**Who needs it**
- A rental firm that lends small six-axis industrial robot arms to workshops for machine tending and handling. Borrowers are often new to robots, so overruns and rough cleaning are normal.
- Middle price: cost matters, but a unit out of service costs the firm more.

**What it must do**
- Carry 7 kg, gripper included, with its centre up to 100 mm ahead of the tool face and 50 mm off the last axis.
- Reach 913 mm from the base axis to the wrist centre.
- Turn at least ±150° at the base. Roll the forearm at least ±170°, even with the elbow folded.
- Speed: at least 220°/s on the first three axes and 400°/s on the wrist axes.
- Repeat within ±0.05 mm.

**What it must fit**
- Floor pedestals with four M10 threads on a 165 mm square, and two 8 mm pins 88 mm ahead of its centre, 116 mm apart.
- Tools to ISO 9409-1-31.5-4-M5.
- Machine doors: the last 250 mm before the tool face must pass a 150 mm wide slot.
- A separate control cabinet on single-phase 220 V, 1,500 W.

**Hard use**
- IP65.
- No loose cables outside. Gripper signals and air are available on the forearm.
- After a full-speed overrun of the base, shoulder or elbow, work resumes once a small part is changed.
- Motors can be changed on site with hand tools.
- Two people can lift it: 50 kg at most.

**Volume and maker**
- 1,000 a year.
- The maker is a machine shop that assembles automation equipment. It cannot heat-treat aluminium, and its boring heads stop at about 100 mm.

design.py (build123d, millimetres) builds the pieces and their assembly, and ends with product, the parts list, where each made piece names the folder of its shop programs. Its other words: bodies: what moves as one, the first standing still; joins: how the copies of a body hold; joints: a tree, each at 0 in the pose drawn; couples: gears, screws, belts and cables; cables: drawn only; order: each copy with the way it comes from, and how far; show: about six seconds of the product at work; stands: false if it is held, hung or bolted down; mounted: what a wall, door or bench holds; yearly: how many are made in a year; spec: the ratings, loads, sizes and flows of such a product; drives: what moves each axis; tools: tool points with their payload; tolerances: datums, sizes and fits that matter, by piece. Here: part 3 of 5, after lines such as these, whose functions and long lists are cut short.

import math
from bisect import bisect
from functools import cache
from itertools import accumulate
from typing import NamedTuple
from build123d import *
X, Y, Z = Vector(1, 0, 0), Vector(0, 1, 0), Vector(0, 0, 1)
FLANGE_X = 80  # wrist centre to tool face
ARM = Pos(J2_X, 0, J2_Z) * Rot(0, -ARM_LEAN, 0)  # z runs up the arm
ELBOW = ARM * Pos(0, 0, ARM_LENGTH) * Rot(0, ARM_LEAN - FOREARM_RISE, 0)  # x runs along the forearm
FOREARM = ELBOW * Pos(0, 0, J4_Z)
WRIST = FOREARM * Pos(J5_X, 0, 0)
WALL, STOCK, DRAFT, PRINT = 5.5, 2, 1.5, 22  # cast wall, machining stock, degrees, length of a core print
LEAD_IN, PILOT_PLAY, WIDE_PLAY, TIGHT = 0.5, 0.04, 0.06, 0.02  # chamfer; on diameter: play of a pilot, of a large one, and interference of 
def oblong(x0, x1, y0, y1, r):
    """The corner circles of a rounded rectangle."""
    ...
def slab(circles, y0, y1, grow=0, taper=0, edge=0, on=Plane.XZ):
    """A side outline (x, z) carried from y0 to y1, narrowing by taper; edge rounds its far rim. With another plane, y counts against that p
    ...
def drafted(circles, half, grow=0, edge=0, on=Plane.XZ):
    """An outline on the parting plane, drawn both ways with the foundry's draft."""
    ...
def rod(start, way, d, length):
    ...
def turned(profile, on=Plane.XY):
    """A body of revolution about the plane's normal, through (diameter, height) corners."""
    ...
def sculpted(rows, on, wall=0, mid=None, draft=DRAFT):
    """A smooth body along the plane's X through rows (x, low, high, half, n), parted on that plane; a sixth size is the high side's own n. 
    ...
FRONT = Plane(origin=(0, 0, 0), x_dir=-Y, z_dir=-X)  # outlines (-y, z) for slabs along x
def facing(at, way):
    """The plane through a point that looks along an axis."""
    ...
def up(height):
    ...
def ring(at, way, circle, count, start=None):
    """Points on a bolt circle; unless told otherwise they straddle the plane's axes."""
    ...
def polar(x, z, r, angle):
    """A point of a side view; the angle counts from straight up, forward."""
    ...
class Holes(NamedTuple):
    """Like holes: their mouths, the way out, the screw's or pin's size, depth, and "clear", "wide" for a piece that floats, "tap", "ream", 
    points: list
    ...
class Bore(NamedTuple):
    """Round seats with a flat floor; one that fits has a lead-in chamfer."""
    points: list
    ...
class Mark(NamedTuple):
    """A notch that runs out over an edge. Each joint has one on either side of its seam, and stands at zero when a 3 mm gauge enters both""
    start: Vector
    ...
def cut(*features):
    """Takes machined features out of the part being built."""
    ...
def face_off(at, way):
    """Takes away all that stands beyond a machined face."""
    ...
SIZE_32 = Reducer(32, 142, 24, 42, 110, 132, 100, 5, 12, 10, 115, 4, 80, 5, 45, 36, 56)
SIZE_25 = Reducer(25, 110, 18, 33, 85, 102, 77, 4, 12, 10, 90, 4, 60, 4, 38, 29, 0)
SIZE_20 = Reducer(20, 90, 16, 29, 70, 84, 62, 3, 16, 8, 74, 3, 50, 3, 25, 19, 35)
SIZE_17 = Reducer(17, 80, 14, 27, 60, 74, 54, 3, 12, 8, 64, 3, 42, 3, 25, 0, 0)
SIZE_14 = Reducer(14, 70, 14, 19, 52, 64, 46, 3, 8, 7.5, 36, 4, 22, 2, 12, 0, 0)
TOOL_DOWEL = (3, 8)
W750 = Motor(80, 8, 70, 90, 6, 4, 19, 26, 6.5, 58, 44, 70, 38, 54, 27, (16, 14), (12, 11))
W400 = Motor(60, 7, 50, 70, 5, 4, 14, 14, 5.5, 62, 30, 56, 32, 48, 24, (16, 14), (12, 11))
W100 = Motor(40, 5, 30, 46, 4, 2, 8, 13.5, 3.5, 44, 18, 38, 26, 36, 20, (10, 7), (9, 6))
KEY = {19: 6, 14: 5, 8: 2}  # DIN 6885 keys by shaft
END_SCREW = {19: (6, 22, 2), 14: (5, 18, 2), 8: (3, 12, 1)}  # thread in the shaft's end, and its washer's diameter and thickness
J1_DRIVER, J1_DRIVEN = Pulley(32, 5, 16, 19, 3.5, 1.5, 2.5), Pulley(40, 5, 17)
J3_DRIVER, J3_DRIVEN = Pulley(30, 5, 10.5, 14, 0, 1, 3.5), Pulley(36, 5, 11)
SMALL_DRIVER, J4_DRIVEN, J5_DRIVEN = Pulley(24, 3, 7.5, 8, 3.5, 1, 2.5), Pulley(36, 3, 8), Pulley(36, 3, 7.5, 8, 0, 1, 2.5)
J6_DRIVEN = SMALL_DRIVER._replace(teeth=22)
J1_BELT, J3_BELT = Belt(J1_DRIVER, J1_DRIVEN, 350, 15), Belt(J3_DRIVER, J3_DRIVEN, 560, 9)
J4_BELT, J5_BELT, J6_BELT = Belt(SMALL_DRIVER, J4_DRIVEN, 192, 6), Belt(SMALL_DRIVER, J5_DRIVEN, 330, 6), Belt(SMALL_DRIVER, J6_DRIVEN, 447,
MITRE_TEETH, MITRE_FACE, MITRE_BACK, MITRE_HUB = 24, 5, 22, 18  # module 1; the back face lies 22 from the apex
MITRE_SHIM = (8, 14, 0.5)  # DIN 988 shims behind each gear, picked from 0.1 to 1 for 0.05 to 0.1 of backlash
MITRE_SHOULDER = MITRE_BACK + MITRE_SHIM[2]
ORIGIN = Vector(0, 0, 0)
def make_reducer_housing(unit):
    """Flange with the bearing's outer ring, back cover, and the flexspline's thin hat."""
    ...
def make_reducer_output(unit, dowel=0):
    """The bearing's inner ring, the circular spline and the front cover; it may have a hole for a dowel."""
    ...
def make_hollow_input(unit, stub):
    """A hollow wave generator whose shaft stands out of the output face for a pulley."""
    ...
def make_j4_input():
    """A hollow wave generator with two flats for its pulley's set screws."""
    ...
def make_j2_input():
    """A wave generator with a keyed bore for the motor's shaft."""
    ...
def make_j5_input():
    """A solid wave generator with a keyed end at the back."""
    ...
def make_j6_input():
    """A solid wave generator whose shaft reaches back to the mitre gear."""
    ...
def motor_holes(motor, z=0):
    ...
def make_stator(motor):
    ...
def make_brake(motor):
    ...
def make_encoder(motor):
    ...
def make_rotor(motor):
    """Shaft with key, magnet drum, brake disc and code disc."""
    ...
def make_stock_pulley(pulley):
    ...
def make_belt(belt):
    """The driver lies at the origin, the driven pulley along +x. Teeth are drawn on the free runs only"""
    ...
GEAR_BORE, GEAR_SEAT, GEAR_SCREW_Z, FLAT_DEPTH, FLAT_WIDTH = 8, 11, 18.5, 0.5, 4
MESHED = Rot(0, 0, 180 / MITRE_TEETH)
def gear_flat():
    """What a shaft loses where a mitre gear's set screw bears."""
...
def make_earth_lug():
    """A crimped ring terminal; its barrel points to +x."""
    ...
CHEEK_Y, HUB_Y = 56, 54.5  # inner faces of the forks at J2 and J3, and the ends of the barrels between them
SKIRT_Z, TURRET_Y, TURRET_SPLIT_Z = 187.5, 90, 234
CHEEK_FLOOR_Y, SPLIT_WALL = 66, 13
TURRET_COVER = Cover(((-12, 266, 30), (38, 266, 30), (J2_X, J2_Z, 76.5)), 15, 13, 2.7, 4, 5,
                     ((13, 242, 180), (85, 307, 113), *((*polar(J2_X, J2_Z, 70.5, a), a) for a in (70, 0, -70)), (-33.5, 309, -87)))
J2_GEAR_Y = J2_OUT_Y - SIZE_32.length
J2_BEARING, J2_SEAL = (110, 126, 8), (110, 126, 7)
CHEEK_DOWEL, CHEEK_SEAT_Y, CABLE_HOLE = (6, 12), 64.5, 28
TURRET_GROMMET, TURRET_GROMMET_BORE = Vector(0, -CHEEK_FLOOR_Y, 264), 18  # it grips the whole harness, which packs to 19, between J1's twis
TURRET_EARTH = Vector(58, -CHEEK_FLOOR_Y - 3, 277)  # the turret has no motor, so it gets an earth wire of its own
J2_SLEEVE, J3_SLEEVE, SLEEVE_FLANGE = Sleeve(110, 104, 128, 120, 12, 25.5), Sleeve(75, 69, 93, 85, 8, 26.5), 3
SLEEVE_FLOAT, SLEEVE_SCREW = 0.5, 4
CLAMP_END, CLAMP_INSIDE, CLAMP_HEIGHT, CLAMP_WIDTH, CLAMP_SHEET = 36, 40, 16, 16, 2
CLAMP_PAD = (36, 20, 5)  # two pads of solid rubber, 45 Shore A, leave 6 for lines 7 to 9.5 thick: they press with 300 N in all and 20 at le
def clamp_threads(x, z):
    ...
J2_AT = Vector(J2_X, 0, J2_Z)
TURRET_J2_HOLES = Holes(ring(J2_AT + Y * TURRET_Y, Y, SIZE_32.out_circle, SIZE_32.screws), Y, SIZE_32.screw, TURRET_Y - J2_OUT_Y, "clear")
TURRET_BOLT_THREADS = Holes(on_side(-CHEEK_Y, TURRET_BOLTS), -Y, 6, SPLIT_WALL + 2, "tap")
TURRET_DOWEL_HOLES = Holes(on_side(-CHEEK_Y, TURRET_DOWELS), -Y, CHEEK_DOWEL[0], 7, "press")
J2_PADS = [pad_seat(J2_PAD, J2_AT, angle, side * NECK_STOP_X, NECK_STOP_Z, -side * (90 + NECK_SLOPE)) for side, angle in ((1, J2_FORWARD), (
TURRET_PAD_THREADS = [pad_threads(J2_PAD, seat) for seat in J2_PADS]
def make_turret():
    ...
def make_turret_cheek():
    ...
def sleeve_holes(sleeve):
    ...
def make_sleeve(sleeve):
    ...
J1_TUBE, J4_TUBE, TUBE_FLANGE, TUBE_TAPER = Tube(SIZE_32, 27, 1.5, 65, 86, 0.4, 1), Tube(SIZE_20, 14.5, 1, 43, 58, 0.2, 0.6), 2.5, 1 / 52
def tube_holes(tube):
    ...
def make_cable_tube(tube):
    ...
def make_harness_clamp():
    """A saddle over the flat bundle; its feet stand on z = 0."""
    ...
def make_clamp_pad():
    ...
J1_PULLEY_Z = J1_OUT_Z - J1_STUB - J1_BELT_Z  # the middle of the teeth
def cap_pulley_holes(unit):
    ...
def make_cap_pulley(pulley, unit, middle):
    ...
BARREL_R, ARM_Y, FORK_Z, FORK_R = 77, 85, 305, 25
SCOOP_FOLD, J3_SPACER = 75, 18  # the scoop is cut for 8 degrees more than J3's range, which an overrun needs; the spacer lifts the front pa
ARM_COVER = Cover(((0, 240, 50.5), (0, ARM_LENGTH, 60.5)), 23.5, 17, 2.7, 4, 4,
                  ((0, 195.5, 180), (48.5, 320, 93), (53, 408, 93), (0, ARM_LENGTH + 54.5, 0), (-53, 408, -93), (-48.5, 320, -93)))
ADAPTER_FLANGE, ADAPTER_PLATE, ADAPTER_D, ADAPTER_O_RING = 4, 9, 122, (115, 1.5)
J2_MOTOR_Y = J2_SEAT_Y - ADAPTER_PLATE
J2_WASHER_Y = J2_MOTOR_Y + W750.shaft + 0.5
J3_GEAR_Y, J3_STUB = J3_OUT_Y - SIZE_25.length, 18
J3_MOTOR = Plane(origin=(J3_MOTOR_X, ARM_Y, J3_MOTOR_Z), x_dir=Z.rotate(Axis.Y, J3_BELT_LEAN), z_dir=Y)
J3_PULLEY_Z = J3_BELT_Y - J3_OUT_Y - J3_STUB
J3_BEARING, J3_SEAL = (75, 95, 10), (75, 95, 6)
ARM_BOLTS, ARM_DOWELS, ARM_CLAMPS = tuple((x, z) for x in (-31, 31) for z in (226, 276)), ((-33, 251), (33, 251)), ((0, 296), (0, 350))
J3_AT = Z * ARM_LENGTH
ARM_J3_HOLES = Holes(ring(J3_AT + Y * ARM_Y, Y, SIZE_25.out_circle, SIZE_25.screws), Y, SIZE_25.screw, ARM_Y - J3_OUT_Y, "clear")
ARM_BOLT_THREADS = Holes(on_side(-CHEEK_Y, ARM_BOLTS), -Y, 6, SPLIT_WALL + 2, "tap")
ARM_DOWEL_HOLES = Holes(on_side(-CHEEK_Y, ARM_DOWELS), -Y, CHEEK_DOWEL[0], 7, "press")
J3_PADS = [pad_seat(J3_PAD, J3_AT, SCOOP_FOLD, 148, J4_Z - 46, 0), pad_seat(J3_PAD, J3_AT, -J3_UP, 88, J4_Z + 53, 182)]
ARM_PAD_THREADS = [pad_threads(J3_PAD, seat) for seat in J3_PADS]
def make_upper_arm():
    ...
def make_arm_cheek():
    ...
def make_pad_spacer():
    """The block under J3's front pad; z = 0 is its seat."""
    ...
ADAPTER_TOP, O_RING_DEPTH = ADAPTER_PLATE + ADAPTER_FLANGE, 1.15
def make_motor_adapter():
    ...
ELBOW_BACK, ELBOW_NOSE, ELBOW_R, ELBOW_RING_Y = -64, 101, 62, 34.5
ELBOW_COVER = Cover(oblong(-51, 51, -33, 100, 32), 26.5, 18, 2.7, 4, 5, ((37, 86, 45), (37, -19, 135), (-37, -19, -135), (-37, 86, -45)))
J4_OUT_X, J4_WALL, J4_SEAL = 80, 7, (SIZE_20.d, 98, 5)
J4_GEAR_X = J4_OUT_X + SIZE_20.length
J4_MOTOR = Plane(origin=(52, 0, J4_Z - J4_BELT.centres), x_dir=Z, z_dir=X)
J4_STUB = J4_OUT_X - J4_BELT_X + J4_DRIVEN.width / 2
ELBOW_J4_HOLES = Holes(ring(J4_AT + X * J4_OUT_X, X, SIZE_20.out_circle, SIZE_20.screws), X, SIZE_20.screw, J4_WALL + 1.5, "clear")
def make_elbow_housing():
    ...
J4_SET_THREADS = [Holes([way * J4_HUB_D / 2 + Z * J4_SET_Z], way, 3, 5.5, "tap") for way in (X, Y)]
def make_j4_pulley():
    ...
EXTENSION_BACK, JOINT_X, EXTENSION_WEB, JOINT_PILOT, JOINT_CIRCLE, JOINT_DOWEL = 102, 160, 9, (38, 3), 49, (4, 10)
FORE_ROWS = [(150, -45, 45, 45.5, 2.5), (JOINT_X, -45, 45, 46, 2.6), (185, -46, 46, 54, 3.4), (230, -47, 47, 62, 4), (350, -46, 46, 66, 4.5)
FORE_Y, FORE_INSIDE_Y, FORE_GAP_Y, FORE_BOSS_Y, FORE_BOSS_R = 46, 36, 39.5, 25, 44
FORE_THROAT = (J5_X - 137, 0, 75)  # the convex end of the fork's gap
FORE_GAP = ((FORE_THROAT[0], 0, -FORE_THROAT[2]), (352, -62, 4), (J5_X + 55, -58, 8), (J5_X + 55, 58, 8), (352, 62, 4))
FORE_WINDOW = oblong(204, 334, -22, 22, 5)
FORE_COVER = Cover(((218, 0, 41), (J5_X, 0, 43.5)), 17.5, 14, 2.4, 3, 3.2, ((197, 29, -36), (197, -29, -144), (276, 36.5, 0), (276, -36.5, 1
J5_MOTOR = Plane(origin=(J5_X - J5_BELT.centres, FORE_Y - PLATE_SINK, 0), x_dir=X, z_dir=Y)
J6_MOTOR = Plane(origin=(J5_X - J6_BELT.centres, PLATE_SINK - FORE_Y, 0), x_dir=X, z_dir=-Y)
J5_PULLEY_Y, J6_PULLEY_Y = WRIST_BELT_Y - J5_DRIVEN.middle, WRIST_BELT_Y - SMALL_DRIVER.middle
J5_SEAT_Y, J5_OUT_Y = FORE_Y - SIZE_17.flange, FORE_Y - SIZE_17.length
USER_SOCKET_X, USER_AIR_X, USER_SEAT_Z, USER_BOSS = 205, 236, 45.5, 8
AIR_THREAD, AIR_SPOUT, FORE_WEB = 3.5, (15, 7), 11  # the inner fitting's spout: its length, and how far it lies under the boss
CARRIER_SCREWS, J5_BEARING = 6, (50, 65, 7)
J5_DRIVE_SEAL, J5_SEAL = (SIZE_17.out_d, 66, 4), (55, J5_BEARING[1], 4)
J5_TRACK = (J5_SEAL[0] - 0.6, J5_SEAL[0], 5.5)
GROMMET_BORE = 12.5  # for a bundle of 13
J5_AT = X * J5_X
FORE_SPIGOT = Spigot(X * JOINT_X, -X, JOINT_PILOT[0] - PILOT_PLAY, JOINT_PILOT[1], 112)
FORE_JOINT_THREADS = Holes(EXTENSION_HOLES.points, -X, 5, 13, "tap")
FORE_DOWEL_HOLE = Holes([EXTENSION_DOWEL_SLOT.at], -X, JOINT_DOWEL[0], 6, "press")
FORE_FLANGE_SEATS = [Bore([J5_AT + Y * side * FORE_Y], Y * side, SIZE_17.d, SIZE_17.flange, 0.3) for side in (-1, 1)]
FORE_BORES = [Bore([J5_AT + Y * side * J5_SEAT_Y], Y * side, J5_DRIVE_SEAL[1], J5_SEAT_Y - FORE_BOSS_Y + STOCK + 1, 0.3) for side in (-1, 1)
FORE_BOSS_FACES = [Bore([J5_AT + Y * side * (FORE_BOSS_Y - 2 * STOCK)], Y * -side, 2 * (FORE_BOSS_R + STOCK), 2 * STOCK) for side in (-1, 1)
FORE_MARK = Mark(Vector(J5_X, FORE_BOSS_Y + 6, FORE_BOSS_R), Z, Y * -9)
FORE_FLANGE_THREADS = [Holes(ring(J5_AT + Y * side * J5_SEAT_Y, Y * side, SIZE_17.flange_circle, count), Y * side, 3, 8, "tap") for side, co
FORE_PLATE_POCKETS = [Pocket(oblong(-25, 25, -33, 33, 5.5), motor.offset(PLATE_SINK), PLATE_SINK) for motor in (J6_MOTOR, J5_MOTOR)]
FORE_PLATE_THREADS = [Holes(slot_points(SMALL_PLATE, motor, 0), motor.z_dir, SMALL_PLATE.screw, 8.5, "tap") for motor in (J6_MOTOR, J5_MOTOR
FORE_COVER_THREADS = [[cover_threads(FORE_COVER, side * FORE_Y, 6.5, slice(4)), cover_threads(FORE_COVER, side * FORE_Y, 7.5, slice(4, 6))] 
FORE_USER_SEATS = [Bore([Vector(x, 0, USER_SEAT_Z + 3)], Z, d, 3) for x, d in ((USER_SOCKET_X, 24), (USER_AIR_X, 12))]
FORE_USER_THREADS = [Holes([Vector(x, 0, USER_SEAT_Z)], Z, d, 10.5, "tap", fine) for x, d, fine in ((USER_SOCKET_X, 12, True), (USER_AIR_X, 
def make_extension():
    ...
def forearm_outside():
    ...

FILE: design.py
@cache
def forearm_core():
    with BuildPart() as part:
        add(sculpted(FORE_ROWS, Plane.XZ, 5))
        add(slab(((JOINT_X + FORE_WEB + 8, -55, 8), (FORE_THROAT[0], 0, FORE_THROAT[2] - WALL), (JOINT_X + FORE_WEB + 8, 55, 8)), -FORE_INSIDE_Y, FORE_INSIDE_Y), mode=Mode.INTERSECT)
        add([rod((x, 0, USER_SEAT_Z), -Z, d, USER_BOSS) for x, d in ((USER_SOCKET_X, 22), (USER_AIR_X, 12))], mode=Mode.SUBTRACT)
        add([drafted(FORE_WINDOW, FORE_Y + PRINT, 1), rod(X * (JOINT_X + 15), -X, CABLE_HOLE, 18 + PRINT)])
    return part.part


@cache
def forearm_gap_core():
    with BuildPart() as part:
        add(drafted(FORE_GAP, FORE_GAP_Y))
        # The bosses' rims are cast with a chamfer, of which facing leaves 0.5
        face, rim = FORE_BOSS_Y - STOCK, STOCK + LEAD_IN
        boss = [(0, face), (2 * (FORE_BOSS_R - rim), face), (2 * FORE_BOSS_R, face + rim), (2 * FORE_BOSS_R, FORE_Y), (0, FORE_Y)]
        add([turned(boss, facing(J5_AT, Y * side)) for side in (-1, 1)], mode=Mode.SUBTRACT)
        seat, top = J5_SEAT_Y + STOCK, FORE_Y + PRINT
        add([turned([(0, 0), (62, 0), (62, seat), (SIZE_17.d - 3, seat), (SIZE_17.d - 5, top), (0, top)], facing(J5_AT, Y * side)) for side in (-1, 1)])
    return part.part


def make_forearm():
    with BuildPart() as part:
        add(forearm_outside())
        add(forearm_core(), mode=Mode.SUBTRACT)
        add(forearm_gap_core(), mode=Mode.SUBTRACT)
        # Both sides: cover face, wrist bore with its boss, motor plate
        for side in (-1, 1):
            face_off(Y * side * FORE_Y, Y * side)
        cut(*FORE_FLANGE_SEATS, *FORE_BOSS_FACES, *FORE_PLATE_POCKETS, FORE_SPIGOT, *FORE_USER_SEATS)
        cut(*FORE_BORES, *FORE_FLANGE_THREADS, *FORE_PLATE_THREADS, *FORE_COVER_THREADS[0], *FORE_COVER_THREADS[1])
        # The joint to the extension, the user's socket and air port, and J5's zero mark
        cut(FORE_JOINT_THREADS, FORE_DOWEL_HOLE, *FORE_USER_THREADS, FORE_MARK)
    return part.part


def make_user_socket():
    """An M12 panel socket under its knurled cap."""
    with BuildPart() as part:
        add(turned([(0, -8), (12, -8), (12, 0), (21, 0), (21, 3), (18, 3), (18, 5), (22, 5), (22, 14), (20, 15), (0, 15)]))
        with BuildSketch(Plane.XY.offset(5)):
            with PolarLocations(11.3, 20):
                Circle(0.9)
        extrude(amount=10, mode=Mode.SUBTRACT)
    return part.part


def make_air_port():
    """A push-in fitting for 4 mm tube, M5."""
    with BuildPart() as part:
        add(turned([(2.5, -AIR_THREAD), (5, -AIR_THREAD), (5, 0), (8, 0), (8, 5), (4, 5), (4, 1), (2.5, 1)]))
        with BuildSketch():
            RegularPolygon(4.5, 6, major_radius=False)
            Circle(3, mode=Mode.SUBTRACT)
        extrude(amount=3)
    return part.part


def make_air_elbow():
    """A swivel push-in elbow for 4 mm tube, M5; the spout points to -x."""
    length, height = AIR_SPOUT
    with BuildPart() as part:
        add([rod(ORIGIN, -Z, 5, AIR_THREAD), rod(ORIGIN, Z, 8.6, height + 4.5), rod(Z * height, -X, 8, length)])
        with BuildSketch():
            RegularPolygon(4.5, 6, major_radius=False)
        extrude(amount=2.5)
        add([rod(Z * -AIR_THREAD, Z, 2.5, AIR_THREAD + height + 1.5), rod(Z * height, -X, 2, length), rod((-length, 0, height), X, 4, 10)], mode=Mode.SUBTRACT)
    return part.part


def make_grommet(bore):
    """A slit rubber bush that grips the cables in the turret's cheek or the forearm's web; z = 0 is under its flange."""
    with BuildPart() as part:
        add(turned([(0, -10), (CABLE_HOLE - 1, -10), (CABLE_HOLE + 0.8, -8), (CABLE_HOLE + 0.8, 0), (CABLE_HOLE + 4, 0), (CABLE_HOLE + 4, 2), (0, 2)]))
        add(rod(Z * 2, -Z, bore, 12), mode=Mode.SUBTRACT)
    return part.part


# ================================================================ Wrist
WRIST_R, WRIST_Y, WRIST_RELIEF_R, COLLAR_R, COLLAR_X, WRIST_WALL = 44, 24, 46, 38, 62.5, 4
CROSS_BEARING, J6_SEAL = (10, 22, 6), (52, 58, 4)
J6_GEAR_X = 51
J6_OUT_X = J6_GEAR_X + SIZE_14.length
WRIST_SIDES = [Bore([Y * side * (COLLAR_R + 2)], Y * side, 2 * WRIST_RELIEF_R, COLLAR_R + 2 - WRIST_Y) for side in (-1, 1)]
WRIST_GEAR_SEAT = Bore([Y * WRIST_Y], Y, SIZE_17.out_d + 0.6, WRIST_Y - J5_OUT_Y, LEAD_IN)
WRIST_GEAR_PILOT = Bore([Y * J5_OUT_Y], Y, SIZE_17.front_d, WRIST_WALL + 2.5, 0.3)
WRIST_MARK = Mark(Vector(0, WRIST_Y, 34), Y, Z * 8)
WRIST_GEAR_HOLES = Holes(ring(Y * J5_OUT_Y, Y, SIZE_17.out_circle, SIZE_17.screws), Y, SIZE_17.screw, WRIST_WALL + STOCK, "clear")
WRIST_CHAMBER = Bore([Y * -WRIST_Y], -Y, SIZE_17.out_circle + 7, WRIST_Y + J5_OUT_Y - WRIST_WALL)
WRIST_BEARING_BORE = Bore([Y * -WRIST_Y], -Y, J5_BEARING[1] - TIGHT, J5_BEARING[2] + J5_SEAL[2], LEAD_IN)
WRIST_J6_SEAT = Bore([X * COLLAR_X], X, SIZE_14.d, COLLAR_X - J6_GEAR_X, LEAD_IN)
WRIST_J6_WAY = Bore([X * J6_GEAR_X], X, SIZE_14.back_d + 1, SIZE_14.back + 0.5)
WRIST_J6_THREADS = Holes(ring(X * J6_GEAR_X, X, SIZE_14.flange_circle, SIZE_14.screws), X, SIZE_14.screw, 7.5, "tap")


@cache
def wrist_outside():
    """A ball between the fork's cheeks that runs out into the collar."""
    relief = 2 * (WRIST_RELIEF_R - 1.5)
    with BuildPart() as part:
        with BuildSketch():
            with BuildLine():
                blend = polar(0, 0, WRIST_R, 9)
                ThreePointArc((-WRIST_R, 0), polar(0, 0, WRIST_R, -45), blend)
                Polyline(blend, (WRIST_RELIEF_R - 3, COLLAR_R), (COLLAR_X + 6, COLLAR_R), (COLLAR_X + 6, 0), (-WRIST_R, 0))
            make_face()
        revolve(axis=Axis.X)
        add(drafted(oblong(-60, COLLAR_X + 3, -60, 60, 5), WRIST_R + 2), mode=Mode.INTERSECT)
        add([turned([(0, WRIST_Y + STOCK), (relief, WRIST_Y + STOCK), (relief + 2, WRIST_R + 1), (0, WRIST_R + 1)], facing(ORIGIN, Y * side)) for side in (-1, 1)], mode=Mode.SUBTRACT)
    return part.part


@cache
def wrist_core():
    wall, end = J5_OUT_Y - WRIST_WALL - STOCK, WRIST_Y + PRINT - 6
    with BuildPart() as part:
        add(turned([(0, -end), (56.5, -end), (57.5, -WRIST_Y), (57.5, wall), (39, wall), (39, J5_OUT_Y + STOCK), (56, J5_OUT_Y + STOCK), (55, end), (0, end)], facing(ORIGIN, Y)))
        add(turned([(0, 20), (29, 20), (29, 33), (33, 36), (33, J6_GEAR_X + STOCK), (SIZE_14.d - 4, J6_GEAR_X + STOCK), (SIZE_14.d - 4, COLLAR_X + PRINT), (0, COLLAR_X + PRINT)], facing(ORIGIN, X)))
    return part.part


def make_wrist_housing():
    with BuildPart() as part:
        add(wrist_outside())
        add(wrist_core(), mode=Mode.SUBTRACT)
        face_off(X * COLLAR_X, X)
        cut(*WRIST_SIDES, WRIST_J6_SEAT)
        cut(WRIST_GEAR_SEAT, WRIST_CHAMBER, WRIST_J6_WAY)
        cut(WRIST_GEAR_PILOT, WRIST_GEAR_HOLES, WRIST_BEARING_BORE, WRIST_J6_THREADS, WRIST_MARK)
    return part.part


# Carrier and cross shaft: z counts out from the wrist's centre, toward the J6 belt.
# The mitre gears' chamber is packed a third full with the reducers' grease, which the sealed bearings keep from the belt.
CARRIER_FLANGE, CROSS_COLLAR = 4, 2
INNER_BEARING_Z, OUTER_BEARING_Z = MITRE_BACK + CROSS_COLLAR, J6_PULLEY_Y - CROSS_BEARING[2]
CROSS_END = J6_PULLEY_Y + SMALL_DRIVER.length - SMALL_DRIVER.recess - 0.5
CARRIER_NOSE, CARRIER_BACK, J5_TRACK_Z = WRIST_Y - WRIST_BEARING_BORE.depth, J5_SEAT_Y + CARRIER_FLANGE, FORE_BOSS_Y + 1 - J5_TRACK[2]
# The carrier slides into its bearing and, like the sleeves, floats in the fork until its screws are tightened.
CARRIER_FLOAT, CARRIER_SEAT = 0.3, J5_BEARING[0] - TIGHT
CARRIER_BODY, CARRIER_D = FORE_BORES[0].d - 2 * CARRIER_FLOAT, SIZE_17.d - 2 * CARRIER_FLOAT
CARRIER_OUTSIDE = [(J5_BEARING[0] - 1, CARRIER_NOSE), (CARRIER_SEAT, CARRIER_NOSE + 0.5), (CARRIER_SEAT, J5_TRACK_Z), (J5_TRACK[0] - 0.6, J5_TRACK_Z), (J5_TRACK[0], J5_TRACK_Z + 0.3), (J5_TRACK[0], FORE_BOSS_Y + 1),
                   (CARRIER_BODY - 1, FORE_BOSS_Y + 1), (CARRIER_BODY, FORE_BOSS_Y + 1.5), (CARRIER_BODY, J5_SEAT_Y), (CARRIER_D, J5_SEAT_Y), (CARRIER_D, CARRIER_BACK), (32, CARRIER_BACK), (32, J6_PULLEY_Y)]

# The inner bearing takes the gear's thrust on its shoulder; the outer one is placed by the spacer, and stands 0.3 off its own.
CROSS_SEAT, OUTER_FLOOR_Z = CROSS_BEARING[1] - TIGHT / 2, OUTER_BEARING_Z - 0.3
CARRIER_INSIDE = [(CROSS_SEAT + 1, J6_PULLEY_Y), (CROSS_SEAT, J6_PULLEY_Y - 0.5), (CROSS_SEAT, OUTER_FLOOR_Z), (19, OUTER_FLOOR_Z), (19, INNER_BEARING_Z + CROSS_BEARING[2]),
                  (CROSS_SEAT, INNER_BEARING_Z + CROSS_BEARING[2]), (CROSS_SEAT, INNER_BEARING_Z), (CROSS_SEAT + 1, INNER_BEARING_Z - 0.5), (40, INNER_BEARING_Z - 0.5), (40, CARRIER_NOSE)]
CROSS_SPACER = (CROSS_BEARING[0] + 0.1, 13, OUTER_BEARING_Z - INNER_BEARING_Z - CROSS_BEARING[2])
CARRIER_HOLES = Holes(ring(Z * CARRIER_BACK, Z, SIZE_17.flange_circle, CARRIER_SCREWS), Z, 3, CARRIER_FLANGE, "wide")
CROSS_PROFILE = [(GEAR_BORE - 1, MITRE_BACK - GEAR_SEAT), (GEAR_BORE - 0.02, MITRE_BACK - GEAR_SEAT + 0.5), (GEAR_BORE - 0.02, MITRE_SHOULDER), (13, MITRE_SHOULDER), (13, INNER_BEARING_Z), (CROSS_BEARING[0], INNER_BEARING_Z),
                 (CROSS_BEARING[0], J6_PULLEY_Y - 0.8), (CROSS_BEARING[0] - 1, J6_PULLEY_Y - 0.3), (SMALL_DRIVER.bore - 0.02, J6_PULLEY_Y - 0.3), (SMALL_DRIVER.bore - 0.02, CROSS_END - 0.5), (SMALL_DRIVER.bore - 1, CROSS_END)]
CROSS_KEY_LENGTH, CROSS_KEY_DEPTH, CROSS_KEY_Z = 8, 1.2, (J6_PULLEY_Y + CROSS_END) / 2 - 0.3
CROSS_THREAD = Holes([Z * CROSS_END], Z, 3, 8, "tap")


def make_carrier():
    with BuildPart() as part:
        add(turned(CARRIER_OUTSIDE + CARRIER_INSIDE))
        cut(CARRIER_HOLES)
    return part.part


def make_cross_key():
    """A DIN 6885 key where it lies in the cross shaft."""
    with BuildPart() as part:
        with BuildSketch(Plane.YZ.offset(SMALL_DRIVER.bore / 2 - CROSS_KEY_DEPTH)):
            with Locations((0, CROSS_KEY_Z)):
                SlotOverall(CROSS_KEY_LENGTH, KEY[SMALL_DRIVER.bore], rotation=90)
        extrude(amount=KEY[SMALL_DRIVER.bore])
    return part.part


def make_cross_shaft():
    with BuildPart() as part:
        add(turned([(0, CROSS_PROFILE[0][1]), *CROSS_PROFILE, (0, CROSS_END)]))
        add([make_cross_key(), gear_flat()], mode=Mode.SUBTRACT)
        cut(CROSS_THREAD)
    return part.part


# Seal ring and tool flange: z = 0 is the face that seats on the J6 reducer.
# The ring's skirt centres it on the reducer's flange, and the seal is pressed in from behind against its lip.
SEAL_RING, SEAL_SKIRT, SEAL_LIP_D = J6_SEAL[2] + 1, 2, 55.5
SEAL_RING_OUTSIDE = [(2 * COLLAR_R, -SEAL_SKIRT), (2 * COLLAR_R, SEAL_RING - 0.8), (2 * COLLAR_R - 1.6, SEAL_RING)]
SEAL_RING_INSIDE = [(SIZE_14.d + 0.6, -SEAL_SKIRT), (SIZE_14.d, 0.3 - SEAL_SKIRT), (SIZE_14.d, 0), (J6_SEAL[1] + 0.6, 0), (J6_SEAL[1], 0.3), (J6_SEAL[1], J6_SEAL[2]), (SEAL_LIP_D, J6_SEAL[2]), (SEAL_LIP_D, SEAL_RING)]
SEAL_RING_MARK = Mark(Vector(0, 32, SEAL_RING), Z, Y * 9)
SEAL_RING_HOLES = Holes(ring(Z * SEAL_RING, Z, SIZE_14.flange_circle, SIZE_14.screws), Z, SIZE_14.screw, SEAL_RING, "clear")
TOOL_D, TOOL_DISC, TOOL_FACE = 54, 4, FLANGE_X - J6_OUT_X
TOOL_PILOT, TOOL_CIRCLE, TOOL_RECESS = 40, 31.5, (20, 4)  # ISO 9409-1-31.5-4-M5
TOOL_OUTSIDE = [(TOOL_D, 0), (TOOL_D, TOOL_DISC - 0.5), (TOOL_D - 1, TOOL_DISC), (TOOL_PILOT - 0.02, TOOL_DISC), (TOOL_PILOT - 0.02, TOOL_FACE - 0.5), (TOOL_PILOT - 1, TOOL_FACE)]
TOOL_FRONT = [(TOOL_RECESS[0] + 1, TOOL_FACE), (TOOL_RECESS[0], TOOL_FACE - 0.5), (TOOL_RECESS[0], TOOL_FACE - TOOL_RECESS[1]), (0, TOOL_FACE - TOOL_RECESS[1])]
TOOL_BACK = [(SIZE_14.front_d + 1, 0), (SIZE_14.front_d, 0.5), (SIZE_14.front_d, SIZE_14.front + 0.3), (0, SIZE_14.front + 0.3)]
TOOL_HOLES = Holes(ring(Z * TOOL_DISC, Z, SIZE_14.out_circle, SIZE_14.screws), Z, SIZE_14.screw, TOOL_DISC, "clear")
TOOL_HEAD_SEATS = Bore(TOOL_HOLES.points, Z, 5.9, 1.8)  # the heads lie under the shoulder, so that a tool takes the pilot's whole height
TOOL_DOWEL_HOLE = Holes(ring(Z * TOOL_DISC, Z, SIZE_14.out_circle, 1, 0), Z, TOOL_DOWEL[0], TOOL_DISC + 1, "press")
TOOL_MARK = Mark(Vector(0, TOOL_D / 2 - 1, TOOL_DISC), Z, Y * 4)
TOOL_THREADS = Holes(ring(Z * TOOL_FACE, Z, TOOL_CIRCLE, 4), Z, 5, TOOL_FACE + 1.6, "tap")
TOOL_PIN_HOLE = Holes(ring(Z * TOOL_FACE, Z, TOOL_CIRCLE, 1, 90), Z, 5, 6, "ream")


def make_seal_ring():
    with BuildPart() as part:
        add(turned(SEAL_RING_OUTSIDE + SEAL_RING_INSIDE[::-1]))
        cut(SEAL_RING_HOLES, SEAL_RING_MARK)
    return part.part


def make_tool_flange():
    with BuildPart() as part:
        add(turned(TOOL_OUTSIDE + TOOL_FRONT + TOOL_BACK[::-1]))
        cut(TOOL_HOLES, TOOL_HEAD_SEATS, TOOL_DOWEL_HOLE, TOOL_THREADS, TOOL_PIN_HOLE, TOOL_MARK)
    return part.part


# ================================================================ Where the pieces lie
FLOOR = Location()


def at(link, point, way):
    """A place in a link, looking along an axis."""
    return link * facing(point, way).location


def seats(link, holes, lift=0):
    """A place at the mouth of each hole, or so far out from it."""
    return [at(link, p + holes.way * lift, holes.way) for p in holes.points]


def side_cover(link, y):
    """A cover whose outline is drawn on the near side, on its gasket."""
    return link * Plane(origin=Y * (y + math.copysign(GASKET_GAP, y)), x_dir=X, z_dir=Y * y).location


UNDER_COVER = up(-(GASKET_GAP + GASKET) / 2)
HALF_TURN = Rot(0, 0, 180)
FAR_TURRET_COVER = other_hand(TURRET_COVER)
TURRET_COVERS = [side_cover(FLOOR, -TURRET_Y), side_cover(FLOOR, TURRET_Y)]
ARM_COVERS = [side_cover(ARM, -ARM_Y), side_cover(ARM, ARM_Y) * HALF_TURN]
FORE_COVERS = [side_cover(FOREARM, side * FORE_Y) for side in (-1, 1)]
REAR_COVER = ELBOW * FRONT.offset(GASKET_GAP - ELBOW_BACK).location
BOTTOM = up(FLOOR_RECESS - BOTTOM_PLATE)
PANEL = REAR.location
BOARD = PANEL * Pos(*BOARD_AT, STANDOFF)
EARTH_LUG_SEAT, TURRET_LUG_SEAT = PANEL * Pos(*EARTH_AT, REAR_THICKNESS) * Rot(0, 0, -45), at(FLOOR, TURRET_EARTH, -Y) * Rot(0, 0, 90)

J1_GEAR = at(FLOOR, Z * J1_GEAR_Z, -Z)
J2_GEAR, J2_OUTPUT = at(ARM, Y * J2_GEAR_Y, Y), at(FLOOR, J2_AT + Y * J2_GEAR_Y, Y)
J3_GEAR, J3_OUTPUT = at(ELBOW, Y * J3_GEAR_Y, Y), at(ARM, J3_AT + Y * J3_GEAR_Y, Y)
J4_GEAR, J5_GEAR, J6_GEAR = at(FOREARM, X * J4_GEAR_X, -X), at(WRIST, Y * FORE_Y, -Y), at(WRIST, X * J6_GEAR_X, X)
CROSS = at(WRIST, ORIGIN, -Y)
MITRES = [CROSS, at(WRIST, ORIGIN, X) * MESHED]
SEAL_RING_SEAT, TOOL_SEAT = J6_GEAR * up(SIZE_14.flange), J6_GEAR * up(SIZE_14.length)

# Each motor's face; its case is turned on it so that the plugs meet the harness.
MOTORS = {1: J1_MOTOR.location, 2: at(ARM, Y * J2_MOTOR_Y, Y), 3: ARM * J3_MOTOR.location, 4: ELBOW * J4_MOTOR.location, 5: FOREARM * J5_MOTOR.location, 6: FOREARM * J6_MOTOR.location}
CASES = {n: MOTORS[n] * Rot(0, 0, turn) for n, turn in {1: 90, 2: -90, 3: 0, 4: 90, 5: 180, 6: 180}.items()}
LARGE, SMALL = (1, 2), (4, 5, 6)
J1_PULLEY, J3_PULLEY = J1_GEAR * up(SIZE_32.length + J1_STUB), J3_GEAR * up(SIZE_25.length + J3_STUB)
J4_PULLEY, J5_PULLEY = at(FOREARM, X * (J4_OUT_X - J4_STUB), X), at(WRIST, Y * J5_PULLEY_Y, Y)
J1_MOTOR_PULLEY, J3_MOTOR_PULLEY = MOTORS[1] * up(W750.shoulder), MOTORS[3] * up(W400.shoulder)
SMALL_PULLEYS, J6_PULLEY = [MOTORS[n] * up(W100.shoulder) for n in SMALL], CROSS * up(J6_PULLEY_Y)
LARGE_WASHERS = [J1_MOTOR_PULLEY * up(J1_DRIVER.length - J1_DRIVER.recess), at(ARM, Y * J2_WASHER_Y, Y)]
J3_WASHER = J3_MOTOR_PULLEY * up(J3_DRIVER.length - J3_DRIVER.recess)
SMALL_WASHERS = [*(place * up(SMALL_DRIVER.length - SMALL_DRIVER.recess) for place in (*SMALL_PULLEYS, J6_PULLEY)), J5_PULLEY * up(J5_DRIVEN.length - J5_DRIVEN.recess)]
J2_PIVOT, J3_PIVOT = at(FLOOR, J2_AT - Y * CHEEK_SEAT_Y, Y), at(ARM, J3_AT - Y * CHEEK_SEAT_Y, Y)
J2_BEARING_SEAT, J3_BEARING_SEAT = J2_PIVOT * up(J2_SLEEVE.length - J2_BEARING[2]), J3_PIVOT * up(J3_SLEEVE.length - J3_BEARING[2])
TUBE_SEATS = [J1_GEAR * up(-SIZE_32.back), J4_GEAR * up(-SIZE_20.back)]
CLAMPS = [at(ARM, Vector(x, -CHEEK_FLOOR_Y, z), -Y) for x, z in ARM_CLAMPS]
CLAMPS.append(at(FLOOR, Vector(BASE_CLAMP[0], 0, BASE_CLAMP[1]), -Z) * Rot(0, 0, 90))
CLAMP_PADS = [place * up(z) for z in (0, CLAMP_HEIGHT - CLAMP_PAD[2]) for place in CLAMPS]
# Ties hold the whole harness to the J2 brake and the J4 stator, so that it stays off the sleeves and no plug takes a joint's motion.
J2_TIE_Y, J2_TIE_R, J4_TIE_X = -62, W750.brake_d / 2 + 4.8, 14
J2_TIE_ANGLE = 165  # the bundle lies under the brake, so that it swings about equally to both sides of the turret's grommet
J2_LEADS = [(*polar(0, 0, (W750.brake_d + d) / 2, angle), d / 2) for angle, d in ((J2_TIE_ANGLE + 32, 4), (J2_TIE_ANGLE + 24, 7), (-42, 4))]  # the encoder's lead goes under it twice
J2_BUNDLE, J2_CASE = polar(0, 0, J2_TIE_R + 2.6, J2_TIE_ANGLE), (0, 0, W750.brake_d / 2)
J2_TIE = [J2_CASE, J2_LEADS[1], *((*polar(*J2_BUNDLE, 9.5, J2_TIE_ANGLE + side), 2.3) for side in (90, -90)), J2_CASE, J2_LEADS[2]]
J4_CASE = oblong(-W100.frame / 2, W100.frame / 2, -W100.frame / 2, W100.frame / 2, 6)
J4_TIE = [*J4_CASE[:3], *((y, W100.frame / 2 + 6.8, 2.3) for y in (6.8, -6.8)), J4_CASE[3]]


class Screws(NamedTuple):
    """The screws of one joint face: the body they move with, their size, and the place under each head."""
    body: str
    d: int
    length: int
    places: list
    standard: str = "ISO4762"


def flange_places(gear, unit):
    return [gear * Pos(p) for p in ring(Z * unit.flange, Z, unit.flange_circle, unit.screws)]


def motor_places(motor, *numbers):
    return [at(CASES[n], p, -Z) for n in numbers for p in motor_holes(motor, -motor.flange)]


def slot_places(plate, n, on_top, lift=0):
    return [at(MOTORS[n], Vector(x, y, plate.thickness + lift if on_top else -lift), Z if on_top else -Z) for x, y in plate.slots]


def cover_places(cover, *places):
    return [place * Pos(x, y, SCREW_FLOOR) for place in places for x, y, _ in cover.spots]


def pad_places(link, *patterns):
    return [seat for holes in patterns for seat in seats(link, holes, PAD_FLOOR)]


def panel_places(spots, z, way):
    return [at(PANEL, Vector(x, y, z), way) for x, y in spots]


SCREWS = {
    "Bottom plate screw": Screws("base", 4, 8, [at(BOTTOM, Vector(x, y), -Z) for x, y in FLOOR_SCREWS], "ISO7380"),
    "Connector plate screw": Screws("base", 4, 10, panel_places(REAR_SCREWS, 0, -Z)),
    "Socket screw": Screws("base", 4, 12, panel_places(SOCKET_SPOTS, -SOCKET_FLANGE, -Z)),
    "Earth screw": Screws("base", 4, 8, panel_places([EARTH_SCREW_AT], -WASHER[4][2], -Z)),
    "J1 stop screw": Screws("base", J1_STOP_SCREW, 35, seats(up(J1_STOP_Z), J1_STOP_HOLES), "ISO10642"),
    "Base clamp screw": Screws("base", 4, 8, seats(FLOOR, BASE_CLAMP_THREADS, CLAMP_SHEET)),
    "Board screw": Screws("base", 3, 5, panel_places(STANDOFF_SPOTS, STANDOFF + BOARD_THICKNESS, Z)),
    "J1 motor screw": Screws("base", 6, 14, motor_places(W750, 1)),
    "J1 plate screw": Screws("base", 5, 16, slot_places(J1_PLATE, 1, False, WASHER[5][2])),
    "J1 output screw": Screws("base", 5, 16, [at(FLOOR, p - Z * DECK, -Z) for p in BASE_GEAR_HOLES.points]),
    "J1 end screw": Screws("J1 motor", 6, 12, [LARGE_WASHERS[0] * up(END_SCREW[19][2])]),
    "J1 pulley screw": Screws("J1 input", 3, 10, seats(J1_PULLEY, cap_pulley_holes(SIZE_32))),
    "J1 flange screw": Screws("turret", 5, 35, flange_places(J1_GEAR, SIZE_32)),
    "J1 tube screw": Screws("turret", 3, 6, seats(TUBE_SEATS[0], tube_holes(J1_TUBE))),
    "J2 output screw": Screws("turret", 5, 16, seats(FLOOR, TURRET_J2_HOLES)),
    "Turret cheek screw": Screws("turret", 6, 20, seats(FLOOR, TURRET_BOLT_THREADS, CHEEK_SEAT_Y - CHEEK_Y)),
    "J2 sleeve screw": Screws("turret", SLEEVE_SCREW, 10, seats(J2_PIVOT, sleeve_holes(J2_SLEEVE)), "ISO7380"),
    "Turret earth screw": Screws("turret", 4, 8, [TURRET_LUG_SEAT * up(EARTH_LUG[0] + WASHER[4][2])]),
    "J2 pad screw": Screws("turret", 5, 12, pad_places(FLOOR, *TURRET_PAD_THREADS), "ISO7380"),
    "Turret cover screw": Screws("turret", 4, 12, cover_places(TURRET_COVER, TURRET_COVERS[0]) + cover_places(FAR_TURRET_COVER, TURRET_COVERS[1])),
    "J2 end screw": Screws("J2 motor", 6, 12, [LARGE_WASHERS[1] * up(END_SCREW[19][2])]),
    "J2 motor screw": Screws("upper arm", 6, 16, motor_places(W750, 2)),
    "J2 flange screw": Screws("upper arm", 5, 40, flange_places(J2_GEAR, SIZE_32)),
    "J3 output screw": Screws("upper arm", 4, 16, seats(ARM, ARM_J3_HOLES)),
    "J3 motor screw": Screws("upper arm", 5, 12, motor_places(W400, 3)),
    "J3 plate screw": Screws("upper arm", 4, 12, slot_places(J3_PLATE, 3, True, WASHER[4][2])),
    "Arm cheek screw": Screws("upper arm", 6, 20, seats(ARM, ARM_BOLT_THREADS, CHEEK_SEAT_Y - CHEEK_Y)),
    "J3 sleeve screw": Screws("upper arm", SLEEVE_SCREW, 10, seats(J3_PIVOT, sleeve_holes(J3_SLEEVE)), "ISO7380"),
    "Arm clamp screw": Screws("upper arm", 4, 8, [seat for spot in ARM_CLAMPS for seat in seats(ARM, clamp_threads(*spot), CLAMP_SHEET)]),
    "J3 pad screw": Screws("upper arm", 4, 12, pad_places(ARM, ARM_PAD_THREADS[1]), "ISO7380"),
    "J3 fold pad screw": Screws("upper arm", 4, 12 + J3_SPACER, seats(ARM, ARM_PAD_THREADS[0], J3_SPACER + PAD_FLOOR), "ISO7380"),
    "Arm cover screw": Screws("upper arm", 4, 12, cover_places(ARM_COVER, *ARM_COVERS)),
    "J3 end screw": Screws("J3 motor", 5, 12, [J3_WASHER * up(END_SCREW[14][2])], "ISO7380"),
    "J3 pulley screw": Screws("J3 input", 3, 10, seats(J3_PULLEY, cap_pulley_holes(SIZE_25))),
    "J3 flange screw": Screws("elbow", 4, 25, flange_places(J3_GEAR, SIZE_25)),
    "J4 output screw": Screws("elbow", 3, 12, [at(ELBOW, p - X * J4_WALL, -X) for p in ELBOW_J4_HOLES.points]),
    "J4 motor screw": Screws("elbow", 4, 10, motor_places(W100, 4)),
    "J4 plate screw": Screws("elbow", 3, 10, slot_places(SMALL_PLATE, 4, False, WASHER[3][2])),
    "Elbow cover screw": Screws("elbow", 4, 12, cover_places(ELBOW_COVER, REAR_COVER)),
    "J4 end screw": Screws("J4 motor", 3, 8, [SMALL_WASHERS[0] * up(END_SCREW[8][2])], "ISO7380"),
    "J4 set screw": Screws("J4 input", 3, 4, [seat for holes in J4_SET_THREADS for seat in seats(J4_PULLEY, holes, -FLAT_DEPTH)], "ISO4026"),
    "J4 flange screw": Screws("forearm", 3, 25, flange_places(J4_GEAR, SIZE_20)),
    "J4 tube screw": Screws("forearm", 3, 6, seats(TUBE_SEATS[1], tube_holes(J4_TUBE))),
    "Extension screw": Screws("forearm", 5, 20, seats(FOREARM, FORE_JOINT_THREADS, EXTENSION_WEB)),
    "J5 flange screw": Screws("forearm", 3, 20, seats(FOREARM, FORE_FLANGE_THREADS[1], SIZE_17.flange)),
    "Carrier screw": Screws("forearm", 3, 10, seats(CROSS, CARRIER_HOLES)),
    "J5 motor screw": Screws("forearm", 4, 10, motor_places(W100, 5)),
    "J6 motor screw": Screws("forearm", 4, 10, motor_places(W100, 6)),
    "J5 plate screw": Screws("forearm", 3, 10, slot_places(SMALL_PLATE, 5, True, WASHER[3][2])),
    "J6 plate screw": Screws("forearm", 3, 10, slot_places(SMALL_PLATE, 6, True, WASHER[3][2])),
    "Forearm cover screw": Screws("forearm", 3, 10, cover_places(FORE_COVER, *FORE_COVERS)),
    "J5 end screw": Screws("J5 motor", 3, 8, [SMALL_WASHERS[1] * up(END_SCREW[8][2])], "ISO7380"),
    "J6 end screw": Screws("J6 motor", 3, 8, [SMALL_WASHERS[2] * up(END_SCREW[8][2])], "ISO7380"),
    "Cross shaft screw": Screws("cross shaft", 3, 8, [SMALL_WASHERS[3] * up(END_SCREW[8][2])], "ISO7380"),
    "J5 pulley screw": Screws("J5 input", 3, 8, [SMALL_WASHERS[4] * up(END_SCREW[8][2])], "ISO7380"),
    "Cross gear screw": Screws("cross shaft", 3, 5, [at(MITRES[0], Vector(MITRE_HUB / 2 - FLAT_DEPTH, 0, GEAR_SCREW_Z), X)], "ISO4026"),
    "J6 gear screw": Screws("J6 input", 3, 5, [at(MITRES[1], Vector(MITRE_HUB / 2 - FLAT_DEPTH, 0, GEAR_SCREW_Z), X)], "ISO4026"),
    "J5 output screw": Screws("wrist", 3, 10, [at(WRIST, p - Y * WRIST_WALL, -Y) for p in WRIST_GEAR_HOLES.points]),
    "J6 flange screw": Screws("wrist", 3, 25, seats(SEAL_RING_SEAT, SEAL_RING_HOLES)),
    "Tool flange screw": Screws("flange", 3, 8, seats(TOOL_SEAT, TOOL_HOLES, -TOOL_HEAD_SEATS.depth), "ISO7380"),
}


def screwed(name):
    screws = SCREWS[name]
    return [place * make_screw(screws.standard, screws.d, screws.length) for place in screws.places]


def end_washer(shaft_d):
    thread, d, thickness = END_SCREW[shaft_d]
    return make_ring(thread * 1.07, d, thickness)


if __name__ == "__main__":
    assembly = Compound(children=[
        FLOOR * make_base(),  # Base-1
        BOTTOM * make_bottom_plate(),  # Bottom plate-1
        up(FLOOR_RECESS + GASKET_GAP) * UNDER_COVER * make_bottom_gasket(),  # Bottom gasket-1
        up(J1_STOP_Z) * make_j1_stop(),  # J1 stop-1
        up(BASE_TOP) * make_wear_sleeve(*J1_TRACK),  # J1 wear sleeve-1
        PANEL * make_connector_plate(),  # Connector plate-1
        PANEL * up(REAR_THICKNESS + GASKET_GAP) * UNDER_COVER * make_connector_gasket(),  # Connector gasket-1
        at(PANEL, Vector(SOCKET_AT), -Z) * make_socket(),  # Multipole socket-1
        PANEL * Pos(AIR_AT) * make_air_union(),  # Air union-1
        PANEL * Pos(*AIR_AT, REAR_THICKNESS) * make_union_nut(),  # Union nut-1
        *[PANEL * Pos(x, y, REAR_THICKNESS) * make_clinch_nut() for x, y in CLINCH_SPOTS],  # Clinch nut
        *[PANEL * Pos(x, y) * make_standoff() for x, y in STANDOFF_SPOTS],  # Standoff
        *[PANEL * Pos(x, y) * make_stud() for x, y in STUD_SPOTS],  # Stud
        *[place * make_earth_lug() for place in (EARTH_LUG_SEAT, TURRET_LUG_SEAT)],  # Earth lug
        *[PANEL * Pos(*spot, REAR_THICKNESS + under) * make_lock_nut() for spot, under in zip(STUD_SPOTS, (EARTH_LUG[0], CLIP_TAB))],  # Lock nut
        *[place * make_ring(*WASHER[4]) for place in (at(PANEL, Vector(EARTH_SCREW_AT), -Z), TURRET_LUG_SEAT * up(EARTH_LUG[0]))],  # Earth washer
        BOARD * make_battery_board(),  # Battery board-1
        PANEL * Pos(*CLIP_AT, REAR_THICKNESS) * make_cell_clip(),  # Cell clip-1
        at(PANEL, Vector(CELL_AT[0], CELL_AT[1] - CELL_LENGTH / 2, REAR_THICKNESS + CELL_D / 2 + 1), Y) * make_ring(0, CELL_D, CELL_LENGTH),  # Encoder battery-1
        FLOOR * make_turret(),  # Turret-1
        FLOOR * make_turret_cheek(),  # Turret cheek-1
        TURRET_COVERS[0] * make_cover(TURRET_COVER),  # Near turret cover-1
        TURRET_COVERS[1] * make_cover(FAR_TURRET_COVER),  # Far turret cover-1
        *[place * UNDER_COVER * make_cover_gasket(TURRET_COVER) for place in (TURRET_COVERS[0], Pos(0, 2 * TURRET_Y + GASKET_GAP) * TURRET_COVERS[0])],  # Turret gasket
        ARM * make_upper_arm(),  # Upper arm-1
        ARM * make_arm_cheek(),  # Arm cheek-1
        *[place * make_cover(ARM_COVER) for place in ARM_COVERS],  # Arm cover
        *[place * UNDER_COVER * make_cover_gasket(ARM_COVER) for place in ARM_COVERS],  # Arm gasket
        ELBOW * make_elbow_housing(),  # Elbow housing-1
        REAR_COVER * make_cover(ELBOW_COVER),  # Elbow cover-1
        REAR_COVER * UNDER_COVER * make_cover_gasket(ELBOW_COVER),  # Elbow gasket-1
        FOREARM * make_extension(),  # Forearm extension-1
        FOREARM * make_forearm(),  # Forearm-1
        *[place * make_cover(FORE_COVER) for place in FORE_COVERS],  # Forearm cover
        *[place * UNDER_COVER * make_cover_gasket(FORE_COVER) for place in FORE_COVERS],  # Forearm gasket
        FOREARM * Pos(USER_SOCKET_X, 0, USER_SEAT_Z) * make_user_socket(),  # User socket-1
        FOREARM * Pos(USER_AIR_X, 0, USER_SEAT_Z) * make_air_port(),  # Air port-1
        FOREARM * Pos(USER_AIR_X, 0, USER_SEAT_Z - USER_BOSS) * Rot(180, 0, 0) * make_air_elbow(),  # Air elbow-1
        at(FOREARM, X * (JOINT_X + FORE_WEB), X) * make_grommet(GROMMET_BORE),  # Harness grommet-1
        at(FLOOR, TURRET_GROMMET, -Y) * make_grommet(TURRET_GROMMET_BORE),  # Turret grommet-1
        WRIST * make_wrist_housing(),  # Wrist housing-1
        SEAL_RING_SEAT * make_seal_ring(),  # Seal ring-1
        TOOL_SEAT * make_tool_flange(),  # Tool flange-1
        seats(TOOL_SEAT, TOOL_DOWEL_HOLE, -TOOL_DOWEL[1])[0] * make_dowel(*TOOL_DOWEL),  # Tool flange dowel-1
        J1_GEAR * make_reducer_housing(SIZE_32),  # J1 flexspline-1
        J1_GEAR * make_reducer_output(SIZE_32),  # J1 circular spline-1
        J1_GEAR * make_hollow_input(SIZE_32, J1_STUB),  # J1 wave generator-1
        J2_GEAR * make_reducer_housing(SIZE_32),  # J2 flexspline-1
        J2_OUTPUT * make_reducer_output(SIZE_32),  # J2 circular spline-1
        J2_GEAR * make_j2_input(),  # J2 wave generator-1
        J3_GEAR * make_reducer_housing(SIZE_25),  # J3 flexspline-1
        J3_OUTPUT * make_reducer_output(SIZE_25),  # J3 circular spline-1
        J3_GEAR * make_hollow_input(SIZE_25, J3_STUB),  # J3 wave generator-1
        J4_GEAR * make_reducer_housing(SIZE_20),  # J4 flexspline-1
        J4_GEAR * make_reducer_output(SIZE_20),  # J4 circular spline-1
        J4_GEAR * make_j4_input(),  # J4 wave generator-1
        J5_GEAR * make_reducer_housing(SIZE_17),  # J5 flexspline-1
        J5_GEAR * make_reducer_output(SIZE_17),  # J5 circular spline-1
        J5_GEAR * make_j5_input(),  # J5 wave generator-1

        J6_GEAR * make_reducer_housing(SIZE_14),  # J6 flexspline-1
        J6_GEAR * make_reducer_output(SIZE_14, TOOL_DOWEL[0]),  # J6 circular spline-1
        J6_GEAR * make_j6_input(),  # J6 wave generator-1
        *[CASES[n] * make_stator(W750) for n in LARGE],  # 750 W stator
        *[CASES[n] * make_brake(W750) for n in LARGE],  # 750 W brake
        *[CASES[n] * make_encoder(W750) for n in LARGE],  # 750 W encoder
        *[MOTORS[n] * make_rotor(W750) for n in LARGE],  # 750 W rotor
        CASES[3] * make_stator(W400),  # 400 W stator-1
        CASES[3] * make_brake(W400),  # 400 W brake-1
        CASES[3] * make_encoder(W400),  # 400 W encoder-1
        MOTORS[3] * make_rotor(W400),  # 400 W rotor-1
        *[CASES[n] * make_stator(W100) for n in SMALL],  # 100 W stator
        *[CASES[n] * make_brake(W100) for n in SMALL],  # 100 W brake
        *[CASES[n] * make_encoder(W100) for n in SMALL],  # 100 W encoder
        *[MOTORS[n] * make_rotor(W100) for n in SMALL],  # 100 W rotor
        MOTORS[1] * make_motor_plate(J1_PLATE),  # J1 motor plate-1
        MOTORS[2] * make_motor_adapter(),  # J2 motor adapter-1
        MOTORS[2] * up(ADAPTER_TOP - O_RING_DEPTH / 2) * make_o_ring(*ADAPTER_O_RING),  # Adapter O-ring-1
        MOTORS[3] * make_motor_plate(J3_PLATE),  # J3 motor plate-1
        *[MOTORS[n] * make_motor_plate(SMALL_PLATE) for n in SMALL],  # Wrist motor plate
        *[place * make_ring(*WASHER[5]) for place in slot_places(J1_PLATE, 1, False)],  # J1 plate washer
        *[place * make_ring(*WASHER[4]) for place in slot_places(J3_PLATE, 3, True)],  # J3 plate washer
        *[place * make_ring(*WASHER[3]) for n in SMALL for place in slot_places(SMALL_PLATE, n, n != 4)],  # Wrist plate washer
        J1_MOTOR_PULLEY * make_stock_pulley(J1_DRIVER),  # J1 motor pulley-1
        J3_MOTOR_PULLEY * make_stock_pulley(J3_DRIVER),  # J3 motor pulley-1
        *[place * make_stock_pulley(SMALL_DRIVER) for place in SMALL_PULLEYS],  # Small pulley
        J1_PULLEY * make_cap_pulley(J1_DRIVEN, SIZE_32, J1_PULLEY_Z),  # J1 pulley-1
        J3_PULLEY * make_cap_pulley(J3_DRIVEN, SIZE_25, J3_PULLEY_Z),  # J3 pulley-1
        J4_PULLEY * make_j4_pulley(),  # J4 pulley-1
        J5_PULLEY * make_stock_pulley(J5_DRIVEN),  # J5 pulley-1
        J6_PULLEY * make_stock_pulley(J6_DRIVEN),  # J6 pulley-1
        *[place * end_washer(W750.shaft_d) for place in LARGE_WASHERS],  # Large end washer
        J3_WASHER * end_washer(W400.shaft_d),  # J3 end washer-1
        *[place * end_washer(W100.shaft_d) for place in SMALL_WASHERS],  # Small end washer
        J1_MOTOR_PULLEY * up(J1_DRIVER.middle) * make_belt(J1_BELT),  # J1 belt-1
        J3_MOTOR_PULLEY * up(J3_DRIVER.middle) * make_belt(J3_BELT),  # J3 belt-1
        SMALL_PULLEYS[0] * up(SMALL_DRIVER.middle) * make_belt(J4_BELT),  # J4 belt-1
        SMALL_PULLEYS[1] * up(SMALL_DRIVER.middle) * make_belt(J5_BELT),  # J5 belt-1
        SMALL_PULLEYS[2] * up(SMALL_DRIVER.middle) * make_belt(J6_BELT),  # J6 belt-1
        CROSS * make_carrier(),  # Cross shaft carrier-1
        CROSS * make_cross_shaft(),  # Cross shaft-1
        CROSS * make_cross_key(),  # Cross shaft key-1
        CROSS * up(INNER_BEARING_Z + CROSS_BEARING[2]) * make_ring(*CROSS_SPACER),  # Bearing spacer-1
        *[place * make_mitre_gear() for place in MITRES],  # Mitre gear
        *[place * up(MITRE_BACK) * make_ring(*MITRE_SHIM) for place in MITRES],  # Mitre shim
        J2_PIVOT * make_sleeve(J2_SLEEVE),  # J2 sleeve-1
        J3_PIVOT * make_sleeve(J3_SLEEVE),  # J3 sleeve-1
        J2_BEARING_SEAT * make_bearing_ring(*J2_BEARING, False),  # J2 bearing inner ring-1
        J2_BEARING_SEAT * make_bearing_ring(*J2_BEARING, True),  # J2 bearing outer ring-1
        J3_BEARING_SEAT * make_bearing_ring(*J3_BEARING, False),  # J3 bearing inner ring-1
        J3_BEARING_SEAT * make_bearing_ring(*J3_BEARING, True),  # J3 bearing outer ring-1
        CROSS * up(CARRIER_NOSE) * make_bearing_ring(*J5_BEARING, False),  # J5 bearing inner ring-1
        CROSS * up(CARRIER_NOSE) * make_bearing_ring(*J5_BEARING, True),  # J5 bearing outer ring-1
        *[CROSS * up(z) * make_bearing_ring(*CROSS_BEARING, False) for z in (INNER_BEARING_Z, OUTER_BEARING_Z)],  # Cross bearing inner ring
        *[CROSS * up(z) * make_bearing_ring(*CROSS_BEARING, True) for z in (INNER_BEARING_Z, OUTER_BEARING_Z)],  # Cross bearing outer ring
        up(SKIRT_Z) * make_lip_seal(*J1_SEAL),  # J1 seal-1
        at(ARM, Y * -HUB_Y, Y) * make_lip_seal(*J2_SEAL),  # J2 seal-1
        at(ELBOW, Y * -HUB_Y, Y) * make_lip_seal(*J3_SEAL),  # J3 seal-1
        at(FOREARM, X * ELBOW_NOSE, -X) * make_lip_seal(*J4_SEAL),  # J4 seal-1
        at(WRIST, Y * -WRIST_Y, Y) * make_lip_seal(*J5_SEAL),  # J5 seal-1
        at(WRIST, Y * (J5_SEAT_Y - J5_DRIVE_SEAL[2]), Y) * make_lip_seal(*J5_DRIVE_SEAL),  # J5 drive seal-1
        CROSS * up(J5_TRACK_Z) * make_wear_sleeve(*J5_TRACK),  # J5 wear sleeve-1
        SEAL_RING_SEAT * make_lip_seal(*J6_SEAL),  # J6 seal-1
        TUBE_SEATS[0] * make_cable_tube(J1_TUBE),  # J1 cable tube-1
        TUBE_SEATS[1] * make_cable_tube(J4_TUBE),  # J4 cable tube-1
        *[place * make_harness_clamp() for place in CLAMPS],  # Harness clamp
        *[place * make_clamp_pad() for place in CLAMP_PADS],  # Clamp pad
        at(ARM, Y * J2_TIE_Y, -Y) * make_cable_tie(J2_TIE),  # J2 cable tie-1
        at(ELBOW, Vector(J4_TIE_X, 0, J4_MOTOR.origin.Z), X) * make_cable_tie(J4_TIE),  # J4 cable tie-1
        *[place * make_dowel(*CHEEK_DOWEL) for link, holes in ((FLOOR, TURRET_DOWEL_HOLES), (ARM, ARM_DOWEL_HOLES)) for place in seats(link, holes, -holes.depth)],  # Cheek dowel
        seats(FOREARM, FORE_DOWEL_HOLE, -FORE_DOWEL_HOLE.depth)[0] * make_dowel(*JOINT_DOWEL),  # Extension dowel-1
        *[seat * make_stop_pad(J2_PAD) for seat in J2_PADS],  # J2 stop pad
        *[ARM * seat * make_stop_pad(J3_PAD) for seat in (J3_PADS[0] * up(J3_SPACER), J3_PADS[1])],  # J3 stop pad
        ARM * J3_PADS[0] * make_pad_spacer(),  # J3 pad spacer-1
        *screwed("Bottom plate screw"),  # Bottom plate screw
        *screwed("Connector plate screw"),  # Connector plate screw
        *screwed("Socket screw"),  # Socket screw
        *screwed("Earth screw"),  # Earth screw
        *screwed("J1 stop screw"),  # J1 stop screw, thread lock
        *screwed("Base clamp screw"),  # Base clamp screw, thread lock
        *screwed("Board screw"),  # Board screw
        *screwed("J1 motor screw"),  # J1 motor screw, thread lock
        *screwed("J1 plate screw"),  # J1 plate screw, thread lock
        *screwed("J1 output screw"),  # J1 output screw, thread lock
        *screwed("J1 end screw"),  # J1 end screw, thread lock
        *screwed("J1 pulley screw"),  # J1 pulley screw, thread lock
        *screwed("J1 flange screw"),  # J1 flange screw, thread lock
        *screwed("J1 tube screw"),  # J1 tube screw, thread lock
        *screwed("J2 output screw"),  # J2 output screw, thread lock
        *screwed("Turret cheek screw"),  # Turret cheek screw, thread lock
        *screwed("J2 sleeve screw"),  # J2 sleeve screw, thread lock
